**Background**

We lend and maintain powered-wheelchair equipment, and our workshop builds its own. Clients with little arm strength need to drink and to move small things without calling a helper. We want an assistive robotic arm carried on a removable lap tray, which also holds the chair's joystick.

**Goals**

- Lift 0.75 kg at any reach up to 700 mm, for the seconds that a pick-up takes.
- Hold a full 250 ml paper cup (72 mm across under its rolled rim, 75 over the rim, 55 at the foot, 95 high) at the mouth, about 400 mm above the tray, for 30 seconds.
- Grip anything from a bank card to that cup, from any side, and keep a drink level on the way.
- Return to a taught point within 5 mm.
- Let a technician change a section of the arm without cutting cables.

**Constraints**

- 50 a year. Materials and bought units: about 6,000 euros each.
- Tray and arm are lifted off by one carer: 10 kg at most.
- Parked for driving, no wider than 660 mm.
- Used indoors and on ramps up to 5°. It must survive a spilt drink, not rain.
- Supply: 12 V, 20 A from the chair's converter.
- A stop and a hold switch on the chair must work without the computer, and a broken wire must count as pressed. The arm must not fall freely when power goes.
- Armrests: 428 mm between centres, 53 wide. The frame's underside lies 34 below the pad's top and its rear end 475 behind the pad's front. A post, 16 wide, has its front face 283 behind the pad's front.
- Joystick unit: body 66 by 179 mm, fitted from below.

**Design reasoning**

**Fourteen newton metres at the shoulder**

Gripping from any side while a cup stays level takes six axes and a gripper. The open question is what carries the weight. A lifting column with level-swinging links would keep gravity off most motors. But it would have to stand over 400 mm above the tray to serve the mouth, permanently in the user's view. A jointed arm folds down, so I take that.

I set 300 mm from shoulder to elbow, with the elbow axis 60 mm to one side so that the forearm folds back over the upper arm. From there it is 300 to the wrist, 70 to the hand and 107 to the grip. Stretched, that gives √(300² + 60²) + 477 = 783 mm.

The payload asks 0.75 × 9.81 × 0.783 = 5.8 Nm of the shoulder. The moving arm, estimated at 2 kg centred 0.42 m out, adds 8.2 Nm. So the shoulder needs 14 Nm.

Strain-wave joints with brakes would hold that all day, but six at about 1,000 euros would use the whole budget. Geared bus servos with driver and absolute encoder built in are far cheaper. The large one stalls at 10.6 Nm, so one can't lift arm and payload. Two back to back give 21.2 Nm. Their steady rating is a fifth of stall, 4.24 Nm, so full reach is for seconds only, and the controller must draw in a warm arm.

The elbow carries 0.75 × 9.81 × 0.477 = 3.5 Nm of payload and about 3.2 Nm of forearm. It gets the same pair. With a full cup, about 0.26 kg, it needs 4.4 Nm, just over its rating.

Roll and wrist pitch each see at most 1.3 Nm of payload and about 0.5 Nm of hand, against 2.12 Nm rated from one large servo. On a 5° ramp the waist holds 14 × sin 5° = 1.2 Nm, so one is enough there too. Wrist roll and gripper take small servos, 4.1 Nm at stall. An object 50 mm off the roll axis asks 0.37 Nm, against 0.82 rated.

**Links that can be sawn, cut and printed**

At 50 a year, a 10,000-euro mould adds 200 euros to each arm in its first year. Eight moulded housings would add 1,600. So housings are printed in nylon powder (PA12), which allows pockets, plug windows and tie bridges at no tooling cost. The drum, fingers, crank and gripper links are filament-printed PETG.

The upper arm and forearm are beams of 20 × 40 aluminium T-slot profile, sawn to 269 and 144 mm. Each beam butts against a fork of 4.76 mm aluminium sheet, laser-cut, bent and milled. Two M5 screws in the profile's cores clamp metal to metal, and a nylon socket steadies the root.

Five M2.5 screws per cheek join the fork to both horns. At 14 Nm each carries 14 / (10 × 0.011) = 127 N. The paired servos slide 0.6 mm either way in slots, so the fork goes on freely and its cheeks then pull the servos to themselves. Case screws are tightened last.

Nylon creeps under large screws. The shoulder housing and elbow block therefore get pressed-in aluminium sleeves that carry the preload.

**A waist that feels torque only**

Bolting the turret straight to the waist horn would put 14 Nm of tilt on a disc 26 mm across, a couple of about 540 N. A bought slewing ring with its race at 98 mm turns that into 143 N. It stands on six aluminium posts over an aluminium deck, around the servo.

Ring and horn never line up exactly, so an Oldham coupling with a brass cross joins them. Its dogs have 0.07 mm of play over 40 mm, about ±0.1° at each of two slots. At full reach ±0.2° is 2.7 mm, so taught points are approached from one side.

At the forearm roll, two 30 × 42 × 7 ball bearings take the bending, about 3.2 Nm. Over their 7 mm spacing that is 460 N each. They sit in an aluminium liner bonded into the nylon, because a bearing seat must stay round.

**The hand and the cup**

One servo turns a double crank. Two links move two carriages on slotted 10 × 10 rails, so both fingers close on the centre. The foam pads open to 78 mm, since at 74 the cup's 75 mm rim would rub on them from above. They meet before the carriages do, so a card is pinched. A V in each pad follows the cup's taper.

With the servo limited to two fifths of stall, each link pushes its carriage onto a cup with 0.82 Nm / 0.0227 m = 36 N. The fingers press far out from the rails, so friction in the slides may take half of that. Two pads at 18 N still hold 7.4 N of payload if their friction is above 0.21. That may crush paper, so for cups the controller allows a third of that current: 6 N a pad, which bears a full cup's 2.6 N at about the same friction. Without power nothing presses, so a spring must keep the pads on a hot cup, gently enough for paper.

**Tray, spills and parking**

The tray is 15 mm painted plywood, 596 mm wide. Oak channels and plywood lips hook under the armrests; lugs stop against the posts, and thumb screws lock it. The arm's base is 194 mm off centre, almost above an armrest at 214. Its four M5 bolts stand in rows 120 mm apart, so 14 Nm pulls 58 N on each of two, or 14 / 0.17 = 82 N on one when the arm points over a corner.

For driving, the upper beam lies on a saddle over the electronics box, inside the tray's width. Folded sideways instead, the arm keeps a held cup above the tray, but the elbow axis hangs 175 mm outside it.

A skirt under the shoulder roofs the drum's rim. Drum, cable duct and box drain through the base plate into gutters that run away from the user. The box lid has a gasket.

**When the power goes**

With the arm level under payload I estimate 12.5 A lasting. All nine servos stalled would ask 7 × 4.4 + 2 × 2.3 = 35 A, so the controller shares out current limits behind a 20 A fuse. A 10 A relay that fits the board can't carry 12.5 A. A MOSFET does, losing about 12.5² × 0.002 = 0.3 W when hot, and the relay steers it.

The stop switch lies in the relay's coil circuit. The hold switch blocks outgoing commands, and each servo's 60 ms watchdog then stops it under power. Both loops are normally closed.

Joint brakes would cost mass and money. Instead the dropped relay puts 0.33 Ω across the servo supply, and the motors brake themselves. The arm still sinks: I estimate up to 55°/s at the elbow with a full cup. Stretched beyond the tray, it comes down on a ridge on the shoulder housing. Sinking can scald, so shoulder, elbow, roll and wrist pitch need brakes after all, to hold more than 14, 6.7, 1.8 and 1.8 Nm. A usual spring-closed one for 14 Nm weighs about 2 kg, all of the 10 − 8.0 = 2.0 kg still free, so each must be a sprung pin that stops a light friction ring, which a helper can still push round.

At the waist the cables run inside the drum, elsewhere outside the links. They are braided and tied on both sides of each joint. Latching plug pairs on both beams part the harness.

**Building it**

Deck, posts, waist servo and ring go on the base plate first, then box, coupling, turret plate and drum. The base is bolted to the tray and the shoulder housing follows. Upper arm, forearm and hand are built on the bench and screwed on in turn. For service they come off the same way.

**Against the brief**

Brakes, pad spring, second MOSFET and splash covers are not yet in the model that follows, nor in the sums below. All of them hold up its release.

- Reach 700 mm: met, 783.
- 0.75 kg at full reach: 14 Nm against 21.2 at stall. Each kilogram added at the arm's centre takes 9.81 × 0.42 = 4.1 Nm more. How many seconds a warm arm allows is to be tested with brakes and covers on.
- Cup at the mouth for 30 s: to be tested, as the elbow is slightly over its steady rating, and the brakes beyond it will add to that.
- Card to cup: met for opening, 78 mm. That leaves 3 mm a side under the rim and, from above, (78 − 75) / 2 = 1.5 mm a side over it. Approach from any side, level carrying, the pads' friction and the squeeze on paper are to be tested.
- Return within 5 mm: to be tested. One encoder step is 1.2 mm at full reach, and gear play adds to it.
- Changing a section: met, by the plugs on both beams.
- Mass 10 kg: to be weighed with brakes and covers. Without them it is about 8.0 by estimate (arm 3.9, tray 4.1).
- Width 660 mm: met on the saddle, 596; not in the sideways fold, over 596 + 175 = 771, so a way to bar the chair from driving in it is still to be found.
- Ramps of 5°: met, 1.2 Nm against 2.12 at the waist.
- Supply: 12.5 A lasting against 20. The current sharing is to be tested.
- Stop and hold without the computer: the stop is met with sound parts, missed with a shorted MOSFET, as the stop is a single channel. So a second one in series, with its own relay and switch contact, must cut the supply too, and both be tested at switch-on. The stop plug has no contact free for it, so the hub's circuit, the plug and room in the box have to be worked out. The hold is missed at full reach: 14 Nm against 4.24 steady heats the shoulder servos until they shut off, and no command can draw the arm in. So the hold switch must close the brakes too, and the hub needs a circuit for that.
- No free fall: missed, as the arm sinks at up to 55°/s and nothing presses the pads on a hot cup. The sprung pins, their rings and their room beside forks and cables have to be worked out, and so has a pad spring that overcomes slides and gears without crushing paper. All this is then to be tested, on a ramp too, where the waist has no brake. Sinking with a hot drink is the weakest point of an arm without brakes.
- Spilt drink: missed, as the servos are unsealed. Splash covers for those outside the drum have to be worked out round swinging forks and cables, and then tested, as the servos will run warmer under them.
- Armrests and joystick: met, with at least 3 mm a side in the channels and 0.5 mm round the joystick.
- 6,000 euros at 50 a year: not costed. The parts list must be priced before release, brakes and covers included. Bus servos, sawn profile and parts without moulds serve it.

design.py (build123d, millimetres) builds the pieces and their assembly, and ends with product, the parts list, where each made piece names the folder of its shop programs. Its other words: bodies: what moves as one, the first standing still; joins: how the copies of a body hold; joints: a tree, each at 0 in the pose drawn; loops: pins that close a linkage; order: each copy with the way it comes from, and how far; show: about six seconds of the product at work; stands: false if it is held, hung or bolted down; mounted: what a wall, door or bench holds; bends: pressed aside as the other moves; part_of: the larger machine; carries: the load of its use; yearly: how many are made in a year; spec: the ratings, loads, sizes and flows of such a product; drives: what moves each axis; tools: tool points with their payload; harnesses: wires and cables with their ends, holds and runs, cut to length. Part 1 of 3:

FILE: design.py
"""Six-axis assistive arm with a parallel gripper, on the lap tray of a powered wheelchair."""

import math
from collections import namedtuple

from build123d import *


X, Y, Z = Vector(1, 0, 0), Vector(0, 1, 0), Vector(0, 0, 1)
SIDES = (1, -1)
CUT = Mode.SUBTRACT
STANDING = (Align.CENTER, Align.CENTER, Align.MIN)

# ---------------------------------------------------------------- axes
# Degrees from zero: upper arm upright, forearm level and pointing away from the electronics box, the small servos tail down.
POSE = {"waist": -107, "shoulder": -119, "elbow": 91.5, "forearm roll": 5, "wrist pitch": -19, "wrist roll": -4}
# The limits are the controller's. Each horn is fitted with its encoder at mid-count at zero, so every range lies within one turn.
LIMITS = {"waist": (-180, 180), "shoulder": (-119, 101), "elbow": (-101, 92),
          "forearm roll": (-180, 180), "wrist pitch": (-107, 130), "wrist roll": (-180, 180)}
TURRET_TO_SHOULDER, UPPER_ARM, ELBOW_OFFSET, FOREARM, WRIST_LENGTH, GRIP_REACH = 48, 300, 60, 300, 70, 107

# ---------------------------------------------------------------- stock, holes and fasteners
THIN_SHEET, WRIST_SHEET, THICK_SHEET = 2.28, 2.66, 4.76
WALL, PLAY, SLIDE_PLAY, LEAD_IN = 3, 0.15, 0.3, 0.5
PITCH = {2: 0.4, 2.5: 0.45, 3: 0.5, 4: 0.7, 5: 0.8}
CLEAR = {2: 2.3, 2.5: 2.8, 3: 3.4, 3.5: 3.9, 4: 4.5, 5: 5.5}
KEY = {2: 1.5, 2.5: 1.5, 3: 2, 4: 2.5, 5: 3}
CAP_HEAD = {2: 3.8, 2.5: 4.5, 3: 5.5, 4: 7}
BUTTON_HEAD = {2.5: (4.7, 1.4), 3: (5.7, 1.65), 4: (7.6, 2.2), 5: (9.5, 2.75)}
SUNK_HEAD = 2.24  # ISO 10642, in diameters
INSERT_D, INSERT_LENGTH, INSERT_HOLE = {2.5: 3.5, 3: 4}, {2.5: 4, 3: 5}, 7  # heat-set inserts
T_NUT_D, T_NUT_H, T_NUT_FLANGE_D, T_NUT_FLANGE = 6.4, 8, 15, 1.2  # pronged T-nuts M5
CASE_SCREW, CASE_WASHER_D, CASE_WASHER_T = 7, 8, 0.8  # at 0.3 Nm the washer puts under 15 MPa on the nylon, over a slot too
GRIP_CASE_SCREW = 9  # passes through the rail bracket and the gripper frame
SLEEVE_TIGHT = 0.06  # metal sleeves, pressed into reamed holes, carry the larger screws' preload through the nylon

# ---------------------------------------------------------------- servos
# Output along z, front face at z = 0
Servo = namedtuple("Servo", "width nose tail depth seams horn_d horn_h hub_d circle horn_screw holes_x holes_z socket")
LARGE = Servo(33.5, 13.75, 44.75, 44, (-9, -35), 26, 2.6, 10, 22, 2.5, (-6, -38), (-14, -30), (-19, -39.5))
SMALL = Servo(28.5, 11.25, 35.25, 34, (-8, -27.5), 20.5, 2, 8, 16, 2, (-4, -28), (-13, -25), (-16, -30.5))
CASE_CORNER, CASE_TAP, CASE_SCREW_INSET = 2.5, 4, 3.6
HORN_SUNK, HORN_GAP, HUB_H, SHAFT_D, SHAFT_LENGTH = 2, 0.3, 2, 8, 12
HORN_ENTRY = {2: 2, 2.5: 2.5}  # the deepest that a screw may enter the XM430's and the XM540's horn
LABEL_FIELD, LABEL_INSET = (8, 14, 0.3), 7.5  # from the tail
FRONT_HOLES = [(x, s * 13.5) for x in (-14, -28) for s in SIDES]
BUS_SOCKET = (10, 4.2, 5)  # takes a JST EH 3 plug
SYNC_SOCKET, SYNC_X = (5.5, 3.6, 3), -36  # takes a PicoBlade 3 plug
PAIR_HALF = 45.5  # from the middle of a back-to-back pair to each front face
PAIR_FLOAT = 0.6  # each servo of a pair slides this far in or out in slots, to let the fork on and then meet its cheek
CRADLE_HALF = LARGE.width / 2 + PLAY
PLUG_WINDOW = 21

# ---------------------------------------------------------------- tray
TRAY_TOP, TRAY_T, TRAY_W, TRAY_EDGE = 260, 15, 596, 5
TRAY_X, TRAY_FRONT, TRAY_BACK, TRAY_CORNER = -194, -138, 535, 40
BAY_W, BAY_FRONT, BAY_CORNER = 360, 338, 120
BATTEN = (34, 415, 13)
CHANNEL_WALL = (12, 390, 36)
CHANNEL_LIP = (31, CHANNEL_WALL[1], 9)
CHANNEL_X, CHANNEL_FRONT = 256, 88  # the wall's outer face, from the tray's middle
LIP_CORNER, LIP_LEAD_IN = 14, 30
LIP_STOP = (13, 40)  # a lug that meets the armrest's post: how far it stands out, and its length
BATTEN_SCREW_X, BATTEN_SCREWS = 12, range(30, 400, 55)  # from the wall, and from the front
TRAY_LOCK_X, TRAY_LOCKS, TRAY_CATCH = -21, (110, 280), 336  # from the wall's outer face, and from the front
WALL_SCREWS = (*TRAY_LOCKS, 55, 335)
LIP_SCREWS = (*[y + s * 20 for y in TRAY_LOCKS for s in SIDES], 30, 360)
LOCK_SCREW, CATCH_SCREW, T_NUT_RECESS_D = 16, 20, 15.5
WOOD_PILOT, TRAY_PILOT_DEPTH, EDGE_PILOT_DEPTH = {3: 2.1, 3.5: 2.5, 4: 2.8}, 11.5, 22
ARMREST_X, ARMREST_T, ARMREST_END, ARMREST_POST_Y, ARMREST_POST_L = 214, 34, 420, 250, 44
KEY_WAY_D = 7.5  # a key reaches the screws of drum and deck with the arm in place
STICK_Y, STICK_PIVOT = 290, -8
KEYPAD_W, KEYPAD_SPAN = 66, (-150, 29)  # along y, from the stick
STICK_SCREWS = [(s * 44, y) for s in SIDES for y in (-125, 10)]

# ---------------------------------------------------------------- base
PLATE_T, PLATE_AF, TAIL_W, TAIL_END = 9.5, 200, 86, 196
BOLT_CIRCLE = 170
DRUM_AF, DRUM_H, DRUM_RIM_D, DRUM_BORE, DRUM_FACETS = 128, 69, 126, 121, (26, 58)
SKIRT_T, EAVES_W, EAVES_FALL = 2, 1.5, 0.8  # the turret's skirt roofs the drum; its edge and the rim under it fall outward
DRAIN_D, GUTTER_DEPTH, DRAINS = 6.35, 3, [(33, 16), (16, 78), (26, 112)]  # under the drum's sump, the duct and the box
DRUM_SCREW_CIRCLE = 129.5
POST_AF, POST_H, POST_CIRCLE, POST_THREAD, POST_DRILL = 9.525, 45, 109, 13, 16
RING_OD, RING_ID, RING_RACE, RING_H, RING_STEP, RING_INNER_CIRCLE, RING_SEAT = 120, 80, 98, 15, 1, 89, 9.5
DECK_BAY = (38, 16)  # room for the waist servo's plug: out to, and wide
WASHER_D, WASHER_T, WASHER_SEAT_D, WASHER_SEAT, DECK_SCREW = 12, 1, 13, 3.5, 12
CRADLE_CORNER, CRADLE_EDGE, CRADLE_FOOT, CRADLE_EAR = 5, 2, 3.8, 11
CRADLE_GAP = 0.6  # the sleeve ends this far above the base plate, so that its ears always seat on the deck
CRADLE_SCREWS = [(s * 25, y) for s in SIDES for y in (-6, 33)]
# The waist's Oldham coupling takes up 1 mm across the axis and 1.2 either way along it, so that the servo feels torque only
SPACER_D, SPACER_FLANGE, SPACER_H = 40, 3.8, 12
CROSS_H, CROSS_SLOT, CROSS_TONGUE, DOG_SLOT, DOG_PLAY, TURRET_SLOT = 8.9, 4, 4.7, 8, 0.07, 50
DOG_W = DOG_SLOT - DOG_PLAY  # dogs and slots are each finished to 0.02, and stay bare; the waist comes to taught points from one side
TURRET_D = 119
TURRET_CABLE_X, TURRET_CABLE_D, CABLE_BUSH_BORE, CABLE_SWING, CABLE_COLLAR = 30, 19, 15, 9, 2
TIE_MOUNT_AT, TIE_MOUNT_T, TIE_MOUNT_BRIDGE = (38, -15), 1.5, 9
DECK_TOP = PLATE_T + THICK_SHEET
WAIST_Z = PLATE_T + LARGE.depth
RING_Z = DECK_TOP + POST_H
TURRET_Z = RING_Z + RING_H
SHOULDER_Z = TURRET_Z + THICK_SHEET + TURRET_TO_SHOULDER

# ---------------------------------------------------------------- electronics box, about its own middle
BOX_Y, BOX_W, BOX_L, BOX_H, BOX_WALL, BOX_FLOOR, BOX_CORNER, LID_T = 138, 72, 92, 28, 2.5, 2, 4, 3
LID_BOSS_D = 9
GASKET_T, GASKET_GAP, GASKET_W = 1.5, 1, 3.5  # the lid's inserts stand proud by the gap, and stop the squeeze at a third
BOX_RIM = BOX_H - GASKET_GAP
BROW_OUT, BROW_T, BROW_LIP, BROW_CHEEK = 5, 1, 2.5, 16  # a gutter over the three sockets
LID_SCREWS = [(-BOX_W / 2, -24), (-BOX_W / 2, 39), (BOX_W / 2, -30), (BOX_W / 2, 39)]  # the odd one keys the lid
BOX_SCREWS = [(-22, -30), (26, -8), (-26, 28)]
DUCT_X, DUCT_W, DUCT_H = 16, 20, 17
BOARD_T, BOARD_Z, BOARD_HOLE = 1.6, 6, 2.7
HUB_AT, HUB_SIZE, HUB_HOLES = (-10.5, 0.5), (40, 84), [(x, y) for x in (-16, 16) for y in (-38, 38)]
HUB_INLET, INLET_PEG, INLET_WINDOW = (-7, 26), 7.3, (10.5, 19)  # Mega-Fit 2x1
HUB_STOP, STOP_PEG, STOP_WINDOW = (6, 33), 4.32, (9, 13)  # Micro-Fit 2x2
USB_WINDOW = (12.5, 8.5)  # micro USB
HUB_PIN_X, HUB_PEG_X, HUB_ROWS = 7.1, 16.8, {"trunk": (-6.25, -23.75), "base": (-30, -32.5)}  # the end pins of both Nano-Fit sockets
ADAPTER_AT, ADAPTER_SIZE, ADAPTER_HOLES = (21.2, 21), (19, 44), [(-5.5, 11), (5.5, -11)]
INLET_Z, STOP_Z, USB_Z, SWITCH_Y, SWITCH_Z, SWITCH_CUTOUT = 16.5, 13.5, 9, 18, 17.5, (19.2, 12.9)
SWITCH_TAB_X, SWITCH_TAB_END = 3.5, -17.1
REST_Y, REST_W, REST_L, REST_H, REST_SADDLE, REST_GAP, REST_SLOPE = -42, 58, 26, 68, 46, 42, 15
REST_FOOT, REST_ARCH = (41, 4), (10, 25)
REST_SCREWS = [(s * 25, y) for s in SIDES for y in (6, 20)]

# ---------------------------------------------------------------- beams, forks and sockets
BEAM_W, BEAM_H, BEAM_CORE, BEAM_THREAD = 40, 20, 4.2, 15  # 20 series T-slot profile, slot 6
BEAM_SLOT = [(3.1, -1), (3.1, 1.8), (5.5, 1.8), (5.5, 3.4), (2.8, 6.1)]  # half width at each depth
SLOT_NUT = [(2.9, 0.6), (2.9, 1.8), (5, 1.8), (5, 3.4), (3.2, 5.2)]
CORES = [s * BEAM_H / 2 for s in SIDES]
UPPER_BEAM, FORE_BEAM = 269, 144
SLEEVE_W, SLEEVE_H = 49, 26
FORK_W, FORK_REACH, FORK_SCREW_Y = 29, 36, 36
FORK_BEND = 6  # the corners are as round as the plate needs
CHEEK_END, CHEEK_ANGLES = -3.5, (-90, -45, 0, 45, 90)
CHEEK_SPARE_HOLES = [(27, s * 10) for s in SIDES]
CHEEK_LEAD_IN, CHEEK_SEAT, CHEEK_SEAT_D = 1, 3.6, 4.8  # spot faces set how far the screws enter the horn
FORK_HALF = PAIR_HALF + LARGE.horn_h
FORK_BACK = FORK_REACH + THICK_SHEET
SOCKET_FLANGE, SOCKET_LENGTH, SOCKET_SCREW_X, SOCKET_EDGE = 5, 28, 17, 0.8
BEAM_START = FORK_BACK  # the beam runs through its socket and is screwed to the fork metal on metal
HOUSING_FOOT, HOUSING_TOP = 62, 10
SUNK_SHOULDER, LANDING_L = 118, 4  # without power the arm sinks forward to this angle, where its socket lands on a low ridge over the turret plate
TURRET_TIE_Y, TURRET_TIE_Z, TURRET_TIE_LEAN = (5, 41), -39, (35, 90)  # the trunk is led out sideways, below the sunk fork
HOUSING_SCREWS = [(a * 26, b * 22) for a in SIDES for b in SIDES]
FOOT_SLEEVE_D, FOOT_SLEEVE_H, FOOT_FLANGE_D, FOOT_FLANGE, FOOT_SEAT_D = 7, 3, 10, 2.2, 10.5
BLOCK_RIM, BLOCK_SLEEVE, BLOCK_SCREWS, BLOCK_CORNER, BLOCK_BLEND = -35, -40, (-28, -10), 3, 40
BEAM_SLEEVE_D, BEAM_SLEEVE_H = 10, (SLEEVE_W - BEAM_W) / 2  # wide enough to stand on both lips of the slot

# ---------------------------------------------------------------- forearm roll
ROLL_SOCKET_X, ROLL_SLEEVE, ROLL_NOSE_D, ROLL_NOSE, ROLL_SOCKET_SCREWS = 159, 31, 36, 33.5, (7.5, 20.5)
ROLL_BEVEL = ((44, ROLL_SLEEVE), (56, ROLL_SLEEVE - 3))  # diameter and place of both its edges
ROLL_FLATS = ROLL_SLEEVE + 0.5  # the sleeve's milled faces run out into the nose
POCKET_PLAY, POCKET_CORNER, RELIEF_D, RELIEF_INSET = 0.1, 5, 6, 2.3
ROLL_WINDOW_X, ROLL_WINDOW, ROLL_SLIT, ROLL_CORE_D = 14.5, (17, 32), 2.38, 14
ROLL_SCREW_GRIP, ROLL_SEAT_D, ROLL_ANGLES = 3.8, 4.9, (0, 45, 135, 180, 225, 315)  # M2.5x6 enters the horn 2.2
ROLL_FACE = -(LARGE.tail + 0.5 + LARGE.depth)  # the roll servo's front face, from the wrist pitch axis
BEARING_ID, BEARING_OD, BEARING_W, BEARING_X = 30, 42, 7, -106  # two bearings 6806 side by side
BEARINGS = (BEARING_X, BEARING_X + BEARING_W)
BEARING_SEAT, JOURNAL_D = BEARING_OD - 0.03, BEARING_ID + 0.01  # in aluminium, half of the seat's press is left at 50 C
LINER_BORE, BOND_LINE, LINER_LIP = 45, 0.1, 1
LINER_D = LINER_BORE - 2 * BOND_LINE
SNAP_RING_OD, SNAP_RING_ID, SNAP_RING_T, SNAP_GROOVE = 43.2, 38.6, 1.5, 1.6  # snap ring SB 42
ROLL_RING_D, ROLL_RING_X, ROLL_RING_SEAM = 48, -109, -99
ROLL_LIP_D, ROLL_COLLAR_D = 39, 33  # each touches one ring only
ROLL_PLATE = (-21, 43, 12.5, -54.5)  # its two edges and its neck across, and the step along
ROLL_GUSSET = (13, 28)  # where each plate runs into the ring, and where it leaves the wall, across
LINER_H = BEARINGS[-1] + BEARING_W + LINER_LIP - ROLL_RING_X
# From the roll socket's mouth: the beam's end, the first bearing and the horn's face
ROLL_FLOOR, ROLL_COLLAR, ROLL_END = (x - ROLL_SOCKET_X for x in (BEAM_START + FORE_BEAM, FOREARM + BEARING_X, FOREARM + ROLL_FACE - LARGE.horn_h))

# ---------------------------------------------------------------- wrist and gripper, x along the hand
WRIST_HALF = LARGE.depth / 2 + LARGE.horn_h
WRIST_FACE = WRIST_LENGTH - SMALL.horn_h
WRIST_HOLES = [(WRIST_FACE + z, -x) for z in SMALL.holes_z for x in SMALL.holes_x]
WRIST_PLATE_NECK, WRIST_PLATE_ARC, WRIST_PLATE_HEAD = 12, 30, [(47, -3), (59.5, -1), (59.5, 32.5), (39, 32.5)]
WRIST_SPACER_X, WRIST_SPACER_H, WRIST_SPACER_BAY = (39.5, 59), 32, (46, 16)
GRIP_FACE = 41
GRIP_HOLES = [(GRIP_FACE + z, -x) for z in SMALL.holes_z for x in SMALL.holes_x]
FRAME_SPAN, FRAME_LEG, FRAME_BEND, FRAME_ANGLES = (-12, 33), 32, 2.3, ROLL_ANGLES
FRAME_WINDOW, FRAME_WINDOW_X, FRAME_WINDOW_Y = (10, 22), 13.5, 10
BRACKET_X, BRACKET_T, BRACKET_H, BRACKET_CHEEK_T = 34, 4, 38, 2.5
RAIL, RAIL_LENGTH, RAIL_X, RAIL_Z, RAIL_SCREW_Y, RAIL_SCREW_SUNK = 10, 160, 60, 14, 74.5, 1
END_WAIST = (2, 3)  # the end blocks are drawn in between cross plate and rails: how far, and the run of each bevel
RAIL_SLOT = [(1.5, -1), (1.5, 1.1), (2.5, 1.1), (2.5, 1.6), (1.4, 2.8)]
CRANK_R, CRANK_T, CRANK_SEAT, LINK_LENGTH, LINK_W, LINK_T = 23, 5.2, 3.2, 39, 9, 3
BUSH_D, BUSH_H, BUSH_FLANGE_D, BUSH_FLANGE, BUSH_BORE, BUSH_LEAD_IN, LINK_EYE = 4.95, 3.4, 7.5, 0.8, 3.1, 0.3, 5
CRANK_X = GRIP_FACE + SMALL.horn_h
PIVOT_X = CRANK_X + CRANK_T
FRAME_HALF = SMALL.width / 2 + 0.2  # the legs clear the servo, and its screws draw them in
# A carriage's pin from the hand's middle: pads squeezed shut, pads just touching, open, and on the cup
PIN_SHUT, PIN_TOUCH, PIN_OPEN, PIN_Y = 19.5, 21, 60, 53
CARRIAGE_OUT, CARRIAGE_FACE, SLIDER_OUT = 9, 70, 17
SLIDER_BOSS_Y, SLIDER_BOSS_D, SLIDER_BOSS_BORE, SLIDER_BOSS_H = 13, 7.5, 4.5, 3
GIB_T = 2 * RAIL_SLOT[0][0] - SLIDE_PLAY  # the play also takes up the offset between the two rails' slots
GIB_H, GIB_ROOT, GIB_END, GIB_TIGHT = 2.6, 4, 2, 0.08
FINGER_LENGTH, FINGER_W, FINGER_TIP_W, FINGER_TAPER, FINGER_ROOT, FINGER_TIP, PAD_T = 60, 56, 20, 20, 22, 7, 6
FINGER_SCREWS = [(-7, s * 23) for s in SIDES]  # from the pin
PAD_START = 13
PAD_VEE, PAD_VEE_LEAN = [(3, -4), (9, 8), (15, 32)], 8.5  # half width at each height: it follows a cup's taper
CUP_H, CUP_TOP_D, CUP_FOOT_D, CUP_HELD_AT, CUP_SEAM = 95, 72, 55, 63, 245


def crank_angle(pin):
    """The crank's angle from the rails when the carriage pins stand that far from the middle."""
    return math.degrees(math.acos((pin**2 + CRANK_R**2 - LINK_LENGTH**2) / (2 * pin * CRANK_R)))


CRANK_ANGLE = crank_angle(PIN_Y)
LINK_ANGLE = math.degrees(math.asin(CRANK_R * math.sin(math.radians(CRANK_ANGLE)) / LINK_LENGTH))


# ================================================================ features
def seat(at, up, along=None):
    """A place with its z toward up and its x toward along."""
    return Plane(at, x_dir=along, z_dir=up).location


def circle(d, angles):
    return [(d / 2 * math.cos(math.radians(a)), d / 2 * math.sin(math.radians(a))) for a in angles]


def both(half):
    return (-half, half)


def block(xs, ys, zs, mode=Mode.ADD):
    with Locations((sum(xs) / 2, sum(ys) / 2, sum(zs) / 2)):
        Box(abs(xs[1] - xs[0]), abs(ys[1] - ys[0]), abs(zs[1] - zs[0]), mode=mode)


def boss(at, way, d, length, mode=Mode.ADD):
    with Locations(seat(at, way)):
        Cylinder(d / 2, length, align=STANDING, mode=mode)


def bore(at, way, d, depth):
    boss(at, way, d, depth, CUT)


def slotted(at, way, along, d, travel, depth, mode=CUT):
    """A hole drawn out by travel, half of it to each side."""
    with BuildSketch(mode=Mode.PRIVATE) as sketch:
        SlotCenterToCenter(travel, d)
    extrude(Plane(at, x_dir=along, z_dir=way) * sketch.sketch, depth, mode=mode)


def drilled(at, way, d, depth):
    """A blind hole that ends in the drill's point."""
    bore(at, way, d, depth)
    with Locations(seat(Vector(at) + way * depth, way)):
        Cone(d / 2, 0, 0.3 * d, align=STANDING, mode=CUT)


def sink_d(screw):
    return round(SUNK_HEAD * screw, 2)


def countersunk(at, way, screw, depth):
    bore(at, way, CLEAR[screw], depth)
    with Locations(seat(at, way)):
        Cone(sink_d(screw) / 2, 0, sink_d(screw) / 2, align=STANDING, mode=CUT)


def outline(points, radius=0):
    """A polygon in XY, with rounded corners if a radius is given."""
    area = sum(a[0] * b[1] - b[0] * a[1] for a, b in zip(points, [*points[1:], points[0]]))
    with BuildSketch() as sketch:
        Polygon(*(points if area > 0 else points[::-1]), align=None)
        if radius:
            fillet(sketch.vertices(), radius)
    return sketch.sketch


def about_x(half):
    return [*half, *[(x, -y) for x, y in reversed(half)]]


def about_y(half):
    return [*half, *[(-x, y) for x, y in reversed(half)]]


def turned(profile, mode=Mode.ADD):
    """Revolves (radius, z) points about z."""
    revolve(Plane.XZ * outline(profile), Axis.Z, mode=mode)


def beam_pocket(mouth, floor):
    """A pocket along x for the 20 x 40 beam, with a lead-in."""
    plane = Plane((mouth, 0, 0), x_dir=Y, z_dir=X * (floor - mouth))
    block((mouth, floor), both(BEAM_W / 2 + PLAY), both(BEAM_H / 2 + PLAY), CUT)
    w, h = BEAM_W / 2 + PLAY + LEAD_IN, BEAM_H / 2 + PLAY + LEAD_IN
    extrude(plane * outline(about_x([(w, h), (-w, h)])), LEAD_IN, taper=45, mode=CUT)


def flanged_bush(hole, d, length, flange_d, flange):
    top = length + flange
    with BuildPart() as bush:
        turned([(hole / 2, 0), (d / 2 - BUSH_LEAD_IN, 0), (d / 2, BUSH_LEAD_IN), (d / 2, length), (flange_d / 2, length), (flange_d / 2, top), (hole / 2, top)])
    return bush.part


BRIDGE_H = 4


def tie_bridge(place):
    """A bridge for a cable tie, on the face z = 0 of its place; the cable runs along x."""
    with Locations(place):
        Box(9, 4, BRIDGE_H, align=STANDING)
        Box(4, 4, BRIDGE_H / 2, align=STANDING, mode=CUT)


HORN_ANGLES = range(0, 360, 45)
POSTS = circle(POST_CIRCLE, range(30, 360, 60))
RING_SCREWS = circle(RING_INNER_CIRCLE, range(30, 360, 60))
DECK_SCREWS = circle(POST_CIRCLE, range(0, 360, 60))
BOLTS = circle(BOLT_CIRCLE, range(45, 360, 90))
DRUM_SCREWS = circle(DRUM_SCREW_CIRCLE, (22.5, 112.5, 202.5, 292.5))
TURRET_TIES = [seat((CRADLE_HALF + WALL, y, TURRET_TIE_Z), X, Z.rotate(Axis.X, -lean)) for y, lean in zip(TURRET_TIE_Y, TURRET_TIE_LEAN)]
ROLL_TIE = seat((-82, -6, -CRADLE_HALF - WALL), -Z, X + Y)
PITCH_TIE = seat((-67, 33, -CRADLE_HALF - WALL), -Z, X)
WRIST_TIE_X, HAND_TIE_AT = 49, (19, -7)


# ================================================================ tray
def tray_outline():
    with BuildSketch() as sketch:
        add(outline(about_y([(TRAY_W / 2, TRAY_FRONT), (TRAY_W / 2, TRAY_BACK), (BAY_W / 2, TRAY_BACK), (BAY_W / 2, BAY_FRONT)])))
        fillet([v for v in sketch.vertices() if abs(v.Y - BAY_FRONT) > 1], TRAY_CORNER)
        fillet([v for v in sketch.vertices() if abs(v.Y - BAY_FRONT) < 1], BAY_CORNER)
    return sketch.sketch


def keypad_outline(gap=0):
    return outline(about_y([(KEYPAD_W / 2 + gap, KEYPAD_SPAN[0] - gap), (KEYPAD_W / 2 + gap, KEYPAD_SPAN[1] + gap)]), 6 + gap)


def tray_window():
    return Pos(0, STICK_Y) * keypad_outline(0.5)


TRAY_BOLTS = [(x - TRAY_X, y) for x, y in BOLTS]
KEY_WAYS = [(x - TRAY_X, y) for x, y in [*DRUM_SCREWS, *DECK_SCREWS]]
TRAY_PILOTS = {4: [(s * (CHANNEL_X + BATTEN_SCREW_X), CHANNEL_FRONT + y) for s in SIDES for y in BATTEN_SCREWS],
               3: [(x, STICK_Y + y) for x, y in STICK_SCREWS]}


def make_tray():
    with BuildPart() as tray:
        extrude(tray_outline(), -TRAY_T)
        fillet(tray.edges().filter_by(Plane.XY), TRAY_EDGE)
        extrude(tray_window(), -TRAY_T, mode=CUT)
        for x, y in TRAY_BOLTS:
            bore((x, y, 0), -Z, T_NUT_D, TRAY_T)
        for x, y in KEY_WAYS:
            bore((x, y, 0), -Z, KEY_WAY_D, TRAY_T)
        for screw, points in TRAY_PILOTS.items():
            for x, y in points:
                drilled((x, y, -TRAY_T), Z, WOOD_PILOT[screw], TRAY_PILOT_DEPTH)
    return tray.part


def wood_screw_hole(at, way, screw, depth):
    bore(at, way, CLEAR[screw], depth)
    with Locations(seat(at, way)):
        Cone(screw, 0, screw, align=STANDING, mode=CUT)


def make_batten():
    """Lies flat under the tray's side edge and carries the channel wall. Countersunk on both faces, it serves on either side."""
    w, length, h = BATTEN
    with BuildPart() as batten:
        Box(w, length, h)
        for y in BATTEN_SCREWS:
            for s in SIDES:
                wood_screw_hole((BATTEN_SCREW_X - w / 2, y - length / 2, -s * h / 2), Z * s, 4, h)
        for y in WALL_SCREWS:
            drilled((-w / 2, y - length / 2, 0), X, WOOD_PILOT[3.5], EDGE_PILOT_DEPTH)
    return batten.part


def make_channel_wall():
    """Guides the tray along the outside of an armrest, which lies toward -x, with 3.5 to spare."""
    w, length, h = CHANNEL_WALL
    with BuildPart() as wall:
        Box(w, length, h)
        for y in WALL_SCREWS:
            wood_screw_hole((-w / 2, y - length / 2, (h - BATTEN[2]) / 2), X, 3.5, w)
        for y in LIP_SCREWS:
            drilled((0, y - length / 2, -h / 2), Z, WOOD_PILOT[3.5], EDGE_PILOT_DEPTH)
    return wall.part


LIP_NUTS = [(TRAY_LOCK_X, y) for y in (*TRAY_LOCKS, TRAY_CATCH)]
LIP_HOLES = [(-CHANNEL_WALL[0] / 2, y) for y in LIP_SCREWS]


def lip_outline():
    """From its outer front corner: round at the front, tapered at the back to find its way past the armrest's post."""
    (w, length, _), (lug, lug_length) = CHANNEL_LIP, LIP_STOP
    stop = ARMREST_POST_Y - ARMREST_POST_L / 2 - CHANNEL_FRONT
    with BuildSketch() as sketch:
        add(outline([(0, 0), (0, length), (TRAY_LOCK_X, length), (-w, length - LIP_LEAD_IN), (-w, stop), (-w - lug, stop),
                     (-w - lug, stop - lug_length), (-w, stop - lug_length - lug), (-w, 0)]))
        fillet([v for v in sketch.vertices() if v.X < -1 and v.Y > 1], 4)
        fillet([v for v in sketch.vertices() if v.X < -1 and v.Y < 1], LIP_CORNER)
    return sketch.sketch


def make_channel_lip():
    """Hooks under the armrest. Its lug stops the tray, a screw behind the armrest's frame keeps it on, and two more take up the play."""
    h = CHANNEL_LIP[2]
    with BuildPart() as lip:
        extrude(lip_outline(), -h)
        for x, y in LIP_HOLES:
            wood_screw_hole((x, y, -h), Z, 3.5, h)
        for x, y in LIP_NUTS:
            bore((x, y, 0), -Z, T_NUT_D, h)
            bore((x, y, 0), -Z, T_NUT_RECESS_D, T_NUT_FLANGE)
    return lip.part


def make_mirrored_lip():
    with BuildPart() as lip:
        add(make_channel_lip())
        mirror(about=Plane.YZ, mode=Mode.REPLACE)
    return lip.part


def make_armrest():
    """The chair's own armrest: pad, frame, tube, post and height clamp. The pad's top is at z = 0."""
    with BuildPart() as armrest:
        extrude(outline(about_y([(26.5, -55), (26.5, 440)]), 20), -16)
        fillet(armrest.edges().filter_by(Plane.XY), 4)
        block(both(26.5), (CHANNEL_FRONT, ARMREST_END), (-12, -ARMREST_T))
        boss((0, -35, -24), Y, 20, 130)
        block(both(8), [ARMREST_POST_Y + y for y in both(ARMREST_POST_L / 2)], (-20, -110))
        block(both(15), (ARMREST_POST_Y - 30, ARMREST_POST_Y + 30), (-105, -125))
        block(both(12), (ARMREST_POST_Y - 26, ARMREST_POST_Y + 26), (-120, TRAY_T - TRAY_TOP))
    return armrest.part


def make_joystick_case():
    """Keypad and stick bezel, let in from below. The tray's top is at z = 0."""
    with BuildPart() as case:
        extrude(Plane.XY.offset(0.5) * keypad_outline(), -36)
        extrude(Plane.XY.offset(-TRAY_T) * outline(about_y([(50, KEYPAD_SPAN[0]), (50, KEYPAD_SPAN[1])]), 6), -WALL)
        extrude(outline(about_y([(27, -27), (27, 27)]), 6), 8)
        fillet(case.edges().group_by(Axis.Z)[-1], 2)
        for x, y in circle(58, range(45, 360, 90)):  # the heads of the bezel's four screws
            bore((x, y, 8), -Z, 6, 2)
            boss((x, y, 6), Z, 5, 1.8)
            bore((x, y, 8), -Z, 2, 1.5)
        for x in (-18, 0, 18):
            for y in (-55, -85, -115):
                boss((x, y, 0), Z, 12, 1)
        bore((0, 0, 8), -Z, 20, 12)
        with Locations((0, 0, STICK_PIVOT)):
            Sphere(8.05, mode=CUT)
        for x, y in STICK_SCREWS:
            wood_screw_hole((x, y, -TRAY_T - WALL), Z, 3, WALL)
    return case.part


def make_joystick_boot():
    with BuildPart() as boot:
        with BuildSketch(Plane.XZ):
            add(outline([(17, 8), (22, 8), (8, 41), (3, 41), (3, 37)]))
            with Locations((19, 13), (15, 23.5), (10.5, 34)):
                Circle(4.6)
        revolve(axis=Axis.Z)
    return boot.part


def make_joystick_lever():
    with BuildPart() as lever:
        boss((0, 0, 41), Z, 24, 44)
        fillet(lever.edges().sort_by(Axis.Z)[-1], 11)
        turned([(0, 41), (12.5, 41), (12.5, 45.5), (12, 46), (0, 46)])
        turned([(11.5, 46.5), (12, 46), (12, 47)], CUT)  # the seam between the knob and its collar
        boss((0, 0, STICK_PIVOT), Z, 6, 50)
        with Locations((0, 0, STICK_PIVOT)):
            Sphere(8)
    return lever.part


# ================================================================ base
def base_plate_outline():
    with BuildSketch() as sketch:
        RegularPolygon(PLATE_AF / 2, 8, major_radius=False, rotation=22.5)
        add(outline(about_y([(TAIL_W / 2, 0), (TAIL_W / 2, TAIL_END)])))
        fillet(sketch.vertices(), 4)
    return sketch.sketch


PLATE_PILOT, PLATE_PILOTS = 2.3, [(x, BOX_Y + y) for x, y in BOX_SCREWS]
POST_HEAD_HOLE = CAP_HEAD[4] + 0.3  # the heads under the deck locate it


def make_base_plate():
    with BuildPart() as plate:
        extrude(base_plate_outline(), PLATE_T)
        for x, y in BOLTS:
            countersunk((x, y, PLATE_T), -Z, 5, PLATE_T)
        for x, y in POSTS:
            bore((x, y, 0), Z, POST_HEAD_HOLE, PLATE_T)
        for x, y in DECK_SCREWS:
            bore((x, y, 0), Z, CLEAR[4], PLATE_T)
            bore((x, y, 0), Z, WASHER_SEAT_D, WASHER_SEAT)
        for x, y in DRUM_SCREWS:
            countersunk((x, y, 0), Z, 3, PLATE_T)
        for x, y in PLATE_PILOTS:
            bore((x, y, 0), Z, PLATE_PILOT, PLATE_T)
        for x, y in DRAINS:  # each has a gutter in the underside, to the edge away from the user
            bore((x, y, 0), Z, DRAIN_D, PLATE_T)
            block((x, PLATE_AF / 2), (y - DRAIN_D / 2, y + DRAIN_D / 2), (0, GUTTER_DEPTH), CUT)
    return plate.part


def make_post():
    r = POST_AF / 2
    with BuildPart() as post:
        with BuildSketch():
            RegularPolygon(r, 6, major_radius=False)
        extrude(amount=POST_H)
        turned([(0, 0), (r, 0), (r + 1, 1), (r + 1, POST_H - 1), (r, POST_H), (0, POST_H)], Mode.INTERSECT)
        for z, way in ((0, Z), (POST_H, -Z)):
            drilled((0, 0, z), way, 4 - PITCH[4], POST_DRILL)
            bore((0, 0, z), way, 4, POST_THREAD)
    return post.part


def cradle_outline(more):
    """The waist servo's plan, tail toward +y, and that much round it."""
    half = LARGE.width / 2 + more
    return outline(about_y([(half, -LARGE.nose - more), (half, LARGE.tail + more)]), CRADLE_CORNER - PLAY - WALL + more)


def deck_outline():
    with BuildSketch() as sketch:
        Circle(RING_OD / 2)
        add(cradle_outline(WALL + 2 * PLAY), mode=CUT)
        add(Pos(0, -LARGE.socket[0]) * outline(about_x([(0, DECK_BAY[1] / 2), (DECK_BAY[0], DECK_BAY[1] / 2)]), 3), mode=CUT)
        with Locations(*POSTS):
            Circle(CLEAR[4] / 2, mode=CUT)
    return sketch.sketch


DECK_THREADS = {4: [*DECK_SCREWS, *CRADLE_SCREWS], 3: [TIE_MOUNT_AT]}


def make_deck():
    """The drum's floor: the posts stand on it metal on metal, and it spreads their load over the plastic base plate."""
    with BuildPart() as deck:
        extrude(deck_outline(), THICK_SHEET)
        for size, points in DECK_THREADS.items():
            with Locations(*points):
                Hole(size / 2)
    return deck.part


def make_waist_cradle():
    """A sleeve round the waist servo, keyed in the deck's window, and rounded wherever the trunk swings past it."""
    socket = -LARGE.socket[0]
    with BuildPart() as cradle:
        extrude(Plane.XY.offset(CRADLE_GAP) * cradle_outline(PLAY + WALL), LARGE.depth - CRADLE_GAP)
        fillet(cradle.edges().group_by(Axis.Z)[-1], CRADLE_EDGE)
        chamfer(cradle.edges().group_by(Axis.Z)[0], LEAD_IN)
        for x, y in CRADLE_SCREWS[:2]:
            slotted((0, y, THICK_SHEET), Z, X, CRADLE_EAR, 2 * x, CRADLE_FOOT, Mode.ADD)
        extrude(cradle_outline(PLAY), LARGE.depth, mode=CUT)
        chamfer(cradle.faces().sort_by(Axis.Z)[-1].inner_wires()[0].edges(), LEAD_IN)
        block((0, LARGE.width), [socket + y for y in both(DECK_BAY[1] / 2)], (0, 12), CUT)
        for x, y in CRADLE_SCREWS:
            bore((x, y, THICK_SHEET), Z, CLEAR[4], CRADLE_FOOT)
        for y in LARGE.holes_x:
            for z in LARGE.holes_z:
                bore((-LARGE.width, -y, LARGE.depth + z), X, CLEAR[2.5], 2 * LARGE.width)
    return cradle.part


def race(gap):
    """The line of the ball race between the slewing ring's two rings."""
    r = RING_RACE / 2 + gap
    return [(r, RING_H / 2 - 2), (r + 1.5, RING_H / 2), (r, RING_H / 2 + 2)]


def make_slewing_outer():
    top, r = RING_H - RING_STEP, RING_RACE / 2 + 0.05
    with BuildPart() as ring:
        turned([(r, 0), *race(0.05), (r, top), (RING_OD / 2, top), (RING_OD / 2, 0)])
        for x, y in POSTS:
            bore((x, y, 0), Z, CLEAR[4], top)
            bore((x, y, RING_SEAT), Z, CAP_HEAD[4] + 0.6, top)
    return ring.part


def make_slewing_inner():
    with BuildPart() as ring:
        turned([(RING_RACE / 2, RING_STEP), *race(0), (RING_RACE / 2, RING_H), (RING_ID / 2, RING_H), (RING_ID / 2, RING_STEP)])
        fillet([e for e in ring.edges().filter_by(GeomType.CIRCLE) if math.isclose(e.radius, RING_ID / 2)], 1)
        for x, y in RING_SCREWS:
            bore((x, y, 0), Z, 4, RING_H)
    return ring.part


HUB_BORE = LARGE.hub_d + 0.1


def dog_section(width, root, tip, flare):
    """Across a tongue, whose tip narrows by flare, or a slot, whose mouth widens."""
    return outline(about_y([(width / 2, root), (width / 2, tip - math.copysign(flare, tip - root)), (width / 2 + flare, tip)]))


def cut_dog(root, tip):
    """Leaves a tongue along y on a round blank."""
    stock = outline(about_y([(SPACER_D, root), (SPACER_D, tip)]))
    extrude(Plane.XZ * (stock - dog_section(DOG_W, root, tip, -LEAD_IN)), SPACER_D, both=True, mode=CUT)


SPACER_SCREWS = circle(LARGE.circle, ROLL_ANGLES)


def make_horn_spacer():
    """The Oldham coupling's lower hub: a flange on the waist horn, with two dogs."""
    with BuildPart() as spacer:
        Cylinder(SPACER_D / 2, SPACER_H, align=STANDING)
        Hole(HUB_BORE / 2)
        chamfer(spacer.edges().filter_by(GeomType.CIRCLE), LEAD_IN)
        cut_dog(SPACER_FLANGE, SPACER_H)
        with Locations(*SPACER_SCREWS):
            Hole(CLEAR[2.5] / 2)
    return spacer.part


def make_drive_cross():
    """Floats, greased, between the spacer's dogs below and the turret plate's slot above."""
    with BuildPart() as cross:
        Cylinder(SPACER_D / 2, CROSS_H + CROSS_TONGUE, align=STANDING)
        chamfer(cross.edges().filter_by(GeomType.CIRCLE), LEAD_IN)
        cut_dog(CROSS_H, CROSS_H + CROSS_TONGUE)
        extrude(Plane.YZ * dog_section(DOG_SLOT, CROSS_SLOT, 0, LEAD_IN), SPACER_D, both=True, mode=CUT)
    return cross.part


def turret_slot(stock=0):
    with BuildSketch(mode=Mode.PRIVATE) as sketch:
        SlotOverall(TURRET_SLOT - 2 * stock, DOG_SLOT - 2 * stock, rotation=90)
    return sketch.sketch


def turret_plate_outline(stock=0):
    with BuildSketch() as sketch:
        Circle(TURRET_D / 2)
        add(turret_slot(stock), mode=CUT)
        with Locations((TURRET_CABLE_X, 0)):
            SlotCenterToCenter(CABLE_SWING, TURRET_CABLE_D, rotation=90, mode=CUT)
    return sketch.sketch


def make_turret_plate():
    with BuildPart() as plate:
        extrude(turret_plate_outline(), THICK_SHEET)
        with Locations(*HOUSING_SCREWS):
            Hole(4 / 2)
        for x, y in RING_SCREWS:
            countersunk((x, y, THICK_SHEET), -Z, 4, THICK_SHEET)
    return plate.part


def duct_arch(wall=0):
    """The cable way from the box into the drum, across and up."""
    half, top = DUCT_W / 2 + wall, DUCT_H + wall
    return Pos(DUCT_X, 0) * outline(about_y([(half, 0), (half, top - 5), (half - 5, top)]))


def make_drum():
    """Eight flats at the foot run out in arches on a cone, under a round rim."""
    corner, rim = DRUM_AF / 2 / math.cos(math.pi / 8) + 0.2, DRUM_RIM_D / 2
    with BuildPart() as drum:
        with BuildSketch():
            RegularPolygon(DRUM_AF / 2, 8, major_radius=False, rotation=22.5)
        extrude(amount=DRUM_H)
        turned([(DRUM_BORE / 2 + LEAD_IN, 0), (corner, 0), (corner, DRUM_FACETS[0]), (rim, DRUM_FACETS[1]), (rim, DRUM_H - EAVES_FALL),
                (rim - EAVES_W, DRUM_H), (DRUM_BORE / 2, DRUM_H), (DRUM_BORE / 2, LEAD_IN)], Mode.INTERSECT)
        extrude(Plane.XZ * duct_arch(), -DRUM_AF, mode=CUT)
        for x, y in DRUM_SCREWS:
            bore((x, y, 0), Z, INSERT_D[3], INSERT_HOLE + 1)
    return drum.part


# ================================================================ electronics box
BOARD_SCREWS = [(at[0] + x, at[1] + y) for at, holes in ((HUB_AT, HUB_HOLES), (ADAPTER_AT, ADAPTER_HOLES)) for x, y in holes]


def box_outline():
    with BuildSketch() as sketch:
        RectangleRounded(BOX_W, BOX_L, BOX_CORNER)
        with Locations(*LID_SCREWS):
            Circle(LID_BOSS_D / 2)
    return sketch.sketch


def make_electronics_box():
    duct_end = BOX_Y - DRUM_AF / 2 - 0.3
    with BuildPart() as box:
        extrude(box_outline(), BOX_RIM)
        extrude(Plane.XZ * duct_arch(2), duct_end)
        with BuildSketch(Plane.XY.offset(BOX_FLOOR)):
            RectangleRounded(BOX_W - 2 * BOX_WALL, BOX_L - 2 * BOX_WALL, BOX_CORNER - BOX_WALL)
            with Locations(*LID_SCREWS):
                Circle(LID_BOSS_D / 2, mode=CUT)
        extrude(amount=BOX_H, mode=CUT)
        extrude(Plane.XZ.offset(BOX_L / 2 - BOX_WALL) * duct_arch(), duct_end, mode=CUT)
        for x, y in BOARD_SCREWS:
            boss((x, y, 0), Z, 2 * INSERT_D[2.5], BOARD_Z)
            bore((x, y, BOARD_Z), -Z, INSERT_D[2.5], INSERT_LENGTH[2.5] + 1)
        for x, y in LID_SCREWS:
            bore((x, y, BOX_H), -Z, INSERT_D[3], INSERT_HOLE)
        for x, y in BOX_SCREWS:
            bore((x, y, 0), Z, CLEAR[3], BOX_FLOOR)
        bore((DRAINS[-1][0], DRAINS[-1][1] - BOX_Y, 0), Z, DRAIN_D, BOX_FLOOR)
        # What runs off the lid is led to both sides of the sockets
        brow, half = Plane.YZ.shift_origin((0, BOX_L / 2, BOX_RIM)), BOX_W / 2 - BOX_CORNER
        gutter = [(0, 0), (BROW_OUT - BROW_T, 0), (BROW_OUT - BROW_T, BROW_LIP), (BROW_OUT, BROW_LIP), (BROW_OUT, -BROW_T), (0, -BROW_T)]
        extrude(brow * outline(gutter), half, both=True)
        for s in SIDES:
            extrude(brow.offset(s * half) * outline([(0, -BROW_T), (BROW_OUT, -BROW_T), (0, -BROW_CHEEK)]), -s * BOX_WALL)
        # Ways in for the latching supply and stop plugs and the micro USB plug, and the rocker's cut-out
        for x, z, (w, h) in ((HUB_AT[0] + HUB_INLET[0], INLET_Z, INLET_WINDOW), (HUB_AT[0] + HUB_STOP[0], STOP_Z, STOP_WINDOW), (ADAPTER_AT[0], USB_Z, USB_WINDOW)):
            with Locations((x, (BOX_L - BOX_WALL) / 2, z)):
                Box(w, BOX_WALL, h, mode=CUT)
        with Locations(((BOX_W - BOX_WALL) / 2, SWITCH_Y, SWITCH_Z)):
            Box(BOX_WALL, *SWITCH_CUTOUT, mode=CUT)
    return box.part


def gasket_outline():
    with BuildSketch() as sketch:
        add(box_outline())
        RectangleRounded(BOX_W - 2 * GASKET_W, BOX_L - 2 * GASKET_W, BOX_CORNER / 2, mode=CUT)
        with Locations(*LID_SCREWS):
            Circle(LID_BOSS_D / 2)
            Circle(INSERT_D[3] / 2, mode=CUT)
    return sketch.sketch


def make_lid_gasket():
    """Closed-cell foam between the box's rim and the lid, located on the four inserts."""
    with BuildPart() as gasket:
        extrude(gasket_outline(), GASKET_T)
    return gasket.part


def lid_outline():
    with BuildSketch() as sketch:
        add(box_outline())
        with Locations(*LID_SCREWS, *[(x, REST_Y + y) for x, y in REST_SCREWS]):
            Circle(CLEAR[3] / 2, mode=CUT)
    return sketch.sketch


def make_lid():
    with BuildPart() as lid:
        extrude(lid_outline(), LID_T)
    return lid.part

def make_parking_rest():
    """The upper beam sleeps on its saddle, between the two ears."""
    half, gap, fall = REST_W / 2, REST_GAP / 2, REST_L * math.tan(math.radians(REST_SLOPE))
    with BuildPart() as rest:
        extrude(Plane.YZ * outline([(0, 0), (REST_FOOT[0], 0), REST_FOOT, (REST_L, REST_FOOT[1]), (REST_L, REST_H - fall), (0, REST_H)]), half, both=True)
        notch = outline(about_y([(gap, REST_SADDLE), (gap + 1, REST_SADDLE + 8), (half - 2, REST_H + 1)]))
        extrude(Plane.XZ * notch, 2 * REST_L, dir=(0, REST_L, -fall), mode=CUT)
        extrude(Plane.XZ * outline(about_y([(gap, 0), (gap, REST_ARCH[0]), (gap - REST_ARCH[0], REST_ARCH[1])])), -2 * REST_L, mode=CUT)
        for x, y in REST_SCREWS:
            bore((x, y, 0), Z, INSERT_D[3], INSERT_HOLE)
    return rest.part


def bare_board(size, holes):
    with BuildPart() as board:
        Box(*size, BOARD_T, align=STANDING)
        with Locations(*holes):
            Hole(BOARD_HOLE / 2)
    return board.part


def make_power_hub():
    with BuildPart() as hub:
        add(bare_board(HUB_SIZE, HUB_HOLES))
        with Locations((HUB_INLET[0], HUB_INLET[1] + INLET_PEG), (HUB_STOP[0], HUB_STOP[1] + STOP_PEG)):
            Hole(3 / 2)
        with Locations(*[(HUB_PEG_X, y) for row in HUB_ROWS.values() for y in row]):
            Hole(1.7 / 2)
    return hub.part


def make_bus_adapter():
    return bare_board(ADAPTER_SIZE, ADAPTER_HOLES)


def make_rocker_switch():
    with BuildPart() as switch:
        Box(21, 15, 2, align=STANDING)
        block(both(9.5), both(6.35), (0, -11))
        for s in SIDES:
            block((s * SWITCH_TAB_X - 0.4, s * SWITCH_TAB_X + 0.4), both(2.4), (-11, SWITCH_TAB_END))
        extrude(Plane.XZ * outline([(-8.3, 2), (8.3, 2), (8.3, 5), (-8.3, 3)]), 5, both=True)
    return switch.part


def make_tie_mount():
    with BuildPart() as mount:
        block((-5, 14), both(4.75), (0, TIE_MOUNT_T))
        Hole(CLEAR[3] / 2)
        tie_bridge(Pos(TIE_MOUNT_BRIDGE, 0, TIE_MOUNT_T))
    return mount.part


# ================================================================ servos
def side_holes(servo):
    """Mouth and outward way of each M2.5 hole in the case's two sides."""
    return [(Vector(x, s * servo.width / 2, z), Y * s) for s in SIDES for x in servo.holes_x for z in servo.holes_z]


def servo_case(servo):
    def plan(inset):
        w, nose, tail, c = servo.width / 2 - inset, servo.nose - inset, inset - servo.tail, CASE_CORNER
        return outline(about_x([(nose, w - c), (nose - c, w), (tail + c, w), (tail, w - c)]))

    with BuildPart() as case:
        extrude(plan(0), -servo.depth)
        chamfer(case.edges().filter_by(Plane.XY), 0.4)
        for z in servo.seams:
            extrude(Plane.XY.offset(z) * (plan(-1) - plan(0.3)), 0.2, both=True, mode=CUT)
        bore((0, 0, 0), -Z, servo.horn_d + 2 * HORN_GAP, HORN_SUNK + HORN_GAP)
        bore((0, 0, 0), -Z, SHAFT_D + 0.06, SHAFT_LENGTH)
        for x in (servo.nose - CASE_SCREW_INSET, CASE_SCREW_INSET - servo.tail):
            for s in SIDES:  # the heads of the four case screws
                at = Vector(x, s * (servo.width / 2 - CASE_SCREW_INSET), 0)
                bore(at, -Z, 4, 1.5)
                boss(at - Z * 0.2, -Z, 3.4, 1.3)
                bore(at, -Z, 1.6, 1.2)
        with Locations(seat((LABEL_INSET - servo.tail, 0, 0), -Z, X)):
            Box(*LABEL_FIELD, align=STANDING, mode=CUT)
        for at, out in side_holes(servo):
            bore(at, -out, 2.5, CASE_TAP)
        for s in SIDES:
            with Locations(seat((servo.socket[0], s * servo.width / 2, servo.socket[1]), -Y * s, X)):
                Box(*BUS_SOCKET, align=STANDING, mode=CUT)
    return case.part


IDLER_SEAT = HORN_SUNK + HORN_GAP


def make_large_servo():
    with BuildPart() as case:
        add(servo_case(LARGE))
        for x, y in FRONT_HOLES:
            bore((x, y, 0), -Z, 2.5, CASE_TAP)
        for s in SIDES:
            with Locations(seat((SYNC_X, s * LARGE.width / 2, LARGE.socket[1]), -Y * s, X)):
                Box(*SYNC_SOCKET, align=STANDING, mode=CUT)
        bore((0, 0, -LARGE.depth), Z, LARGE.horn_d + 2 * HORN_GAP, IDLER_SEAT)
        bore((0, 0, IDLER_SEAT - LARGE.depth), Z, 3, 6)
    return case.part


def make_small_servo():
    return servo_case(SMALL)


def servo_horn(servo):
    """The output shaft with its splined horn and centre screw."""
    top = servo.horn_h + HUB_H
    with BuildPart() as horn:
        boss((0, 0, -HORN_SUNK), Z, servo.horn_d, HORN_SUNK + servo.horn_h)
        chamfer(horn.edges().sort_by(Axis.Z)[-1], 0.3)
        with Locations(*circle(servo.circle, HORN_ANGLES)):
            Hole(servo.horn_screw / 2)
        boss((0, 0, 0), Z, servo.hub_d, top)
        chamfer(horn.edges().sort_by(Axis.Z)[-1], 0.3)
        boss((0, 0, 0), -Z, SHAFT_D, SHAFT_LENGTH)
        turned([(2.7, top), (3.1, top), (3.1, top - 1), (2.7, top - 1)], CUT)
        with BuildSketch(Plane.XY.offset(top)):
            RegularPolygon(1.25, 6, major_radius=False)
        extrude(amount=-1.5, mode=CUT)
    return horn.part


def make_large_horn():
    return servo_horn(LARGE)


def make_small_horn():
    return servo_horn(SMALL)


IDLER_CAP = LARGE.horn_h + 1


def make_idler_hub():
    with BuildPart() as hub:
        turned([(1.6, -IDLER_SEAT), (4, -IDLER_SEAT), (4, LARGE.horn_h + 0.05), (4.8, LARGE.horn_h + 0.05), (4.8, IDLER_CAP), (1.6, IDLER_CAP)])
    return hub.part


def make_idler_disc():
    with BuildPart() as disc:
        boss((0, 0, -HORN_SUNK), Z, LARGE.horn_d, HORN_SUNK + LARGE.horn_h)
        Hole(4.03)
        with Locations(*circle(LARGE.circle, HORN_ANGLES)):
            Hole(LARGE.horn_screw / 2)
    return disc.part


# ================================================================ arm
PAIR_HOLES = [s * (PAIR_HALF + z) for s in SIDES for z in LARGE.holes_z]


def make_shoulder_housing():
    """A channel that takes the two shoulder servos back to back, on a foot whose skirt sheds spills over the drum's rim. The shoulder axis is y."""
    inside, outside, floor, sole = CRADLE_HALF, CRADLE_HALF + WALL, -LARGE.tail, -TURRET_TO_SHOULDER
    rim, eaves = DRUM_RIM_D / 2, DRUM_RIM_D / 2 - EAVES_W
    with BuildPart() as housing:
        section = about_y([(HOUSING_FOOT / 2, sole), (HOUSING_FOOT / 2, floor), (outside + 2, floor), (outside, floor + 2),
                           (outside, HOUSING_TOP - 1), (outside - 1, HOUSING_TOP), (inside + LEAD_IN, HOUSING_TOP),
                           (inside, HOUSING_TOP - LEAD_IN), (inside, floor)])
        extrude(Plane.XZ * outline(section), PAIR_HALF, both=True)
        fillet([e for e in housing.edges().filter_by(Axis.Z) if abs(e.center().X) > outside + 3], 5)
        turned([(0, sole), (TURRET_D / 2, sole), (DRUM_BORE / 2, sole + EAVES_FALL), (eaves, sole + EAVES_FALL), (rim, sole),
                (rim, sole + SKIRT_T - EAVES_FALL), (eaves, sole + SKIRT_T), (0, sole + SKIRT_T)])
        for y in PAIR_HOLES:
            for z in LARGE.holes_x:
                slotted((-outside, y, z), X, Y, CLEAR[2.5], 2 * PAIR_FLOAT, 2 * outside)
        for x, y in HOUSING_SCREWS:
            bore((x, y, sole), Z, FOOT_SLEEVE_D, FOOT_SLEEVE_H)
            bore((x, y, sole + FOOT_SLEEVE_H), Z, FOOT_SEAT_D, WALL)
        for way, low in ((1, LARGE.socket[0] - 8), (-1, SYNC_X - 5)):
            window = outline(about_y([(PLUG_WINDOW / 2, low), (PLUG_WINDOW / 2, LARGE.socket[0] + 8)]), 3)
            extrude(Plane.YZ * window, way * outside, mode=CUT)
        collar = floor + CABLE_COLLAR
        bush = collar - sole + THICK_SHEET  # lines the turret plate's cable hole
        slotted((TURRET_CABLE_X, 0, collar), -Z, Y, TURRET_CABLE_D - 2 * SLIDE_PLAY, CABLE_SWING, bush, Mode.ADD)
        slotted((TURRET_CABLE_X, 0, collar), -Z, Y, CABLE_BUSH_BORE, CABLE_SWING, bush)
        fillet(housing.edges(Select.LAST).filter_by(Plane.XY), 1.5)
        for place in TURRET_TIES:
            tie_bridge(place)
        landing = [Vector(FORK_BACK + SOCKET_LENGTH - back, 0, -SLEEVE_H / 2).rotate(Axis.Y, SUNK_SHOULDER - 90) for back in (LANDING_L, 0)]
        extrude(Plane.XZ * outline([*[(p.X, p.Z) for p in landing], *[(p.X, sole) for p in reversed(landing)]]), BEAM_W / 2, both=True)
    return housing.part


def make_foot_sleeve():
    """The screw clamps it to the turret plate; it dowels the housing's foot, and its flange holds the foot down."""
    return flanged_bush(CLEAR[4], FOOT_SLEEVE_D + SLEEVE_TIGHT, FOOT_SLEEVE_H, FOOT_FLANGE_D, FOOT_FLANGE)


CHEEK_HOLES = circle(LARGE.circle, CHEEK_ANGLES)


def horn_notch():
    """A flared notch by which a cheek slides onto a large horn's boss."""
    r = LARGE.hub_d / 2 + PLAY
    with BuildSketch() as sketch:
        Circle(r)
        add(outline(about_x([(0, r), (CHEEK_END - 1, r + 2)])))
    return sketch.sketch


def cheek_outline(length):
    with BuildSketch() as sketch:
        add(outline(about_x([(length, FORK_W / 2), (CHEEK_END, FORK_W / 2)])))
        fillet(sketch.vertices().group_by(Axis.X)[0], 3)
        add(horn_notch(), mode=CUT)
    return sketch.sketch


def bent_u(web, tips, half, sheet, radius):
    """The section of a U in XY: the web's inside at x = web, the legs' insides at y = +-half, out to x = tips."""
    way = 1 if tips < web else -1
    with BuildSketch() as sketch:
        for more, mode in ((sheet, Mode.ADD), (0, CUT)):
            with BuildSketch(mode=mode) as face:
                add(outline(about_x([(web + way * more, half + more), (tips, half + more)])))
                fillet([v for v in face.vertices() if abs(v.X - tips) > 1], radius + more)
    return sketch.sketch


def make_fork():
    """Spans a servo pair from horn to horn. The joint's axis is y."""
    with BuildPart() as fork:
        extrude(bent_u(FORK_REACH, CHEEK_END - 1, FORK_HALF, THICK_SHEET, FORK_BEND), FORK_W, both=True)
        extrude(Plane.XZ * cheek_outline(FORK_BACK + 1), 2 * FORK_HALF, both=True, mode=Mode.INTERSECT)
        for s, core in zip(SIDES, CORES):
            bore((FORK_REACH, core, 0), X, CLEAR[5], THICK_SHEET)
            bore((FORK_REACH, s * FORK_SCREW_Y, 0), X, 4, THICK_SHEET)
        lead_in = about_x([(CHEEK_END + CHEEK_LEAD_IN, FORK_HALF), (CHEEK_END, FORK_HALF + CHEEK_LEAD_IN)])
        extrude(outline(lead_in), FORK_W, both=True, mode=CUT)
        for x, z in [*CHEEK_HOLES, *CHEEK_SPARE_HOLES]:
            bore((x, -2 * FORK_HALF, z), Y, CLEAR[2.5], 4 * FORK_HALF)
        for s in SIDES:
            for x, z in CHEEK_HOLES:
                bore((x, s * (FORK_HALF + CHEEK_SEAT), z), Y * s, CHEEK_SEAT_D, THICK_SHEET)
    return fork.part
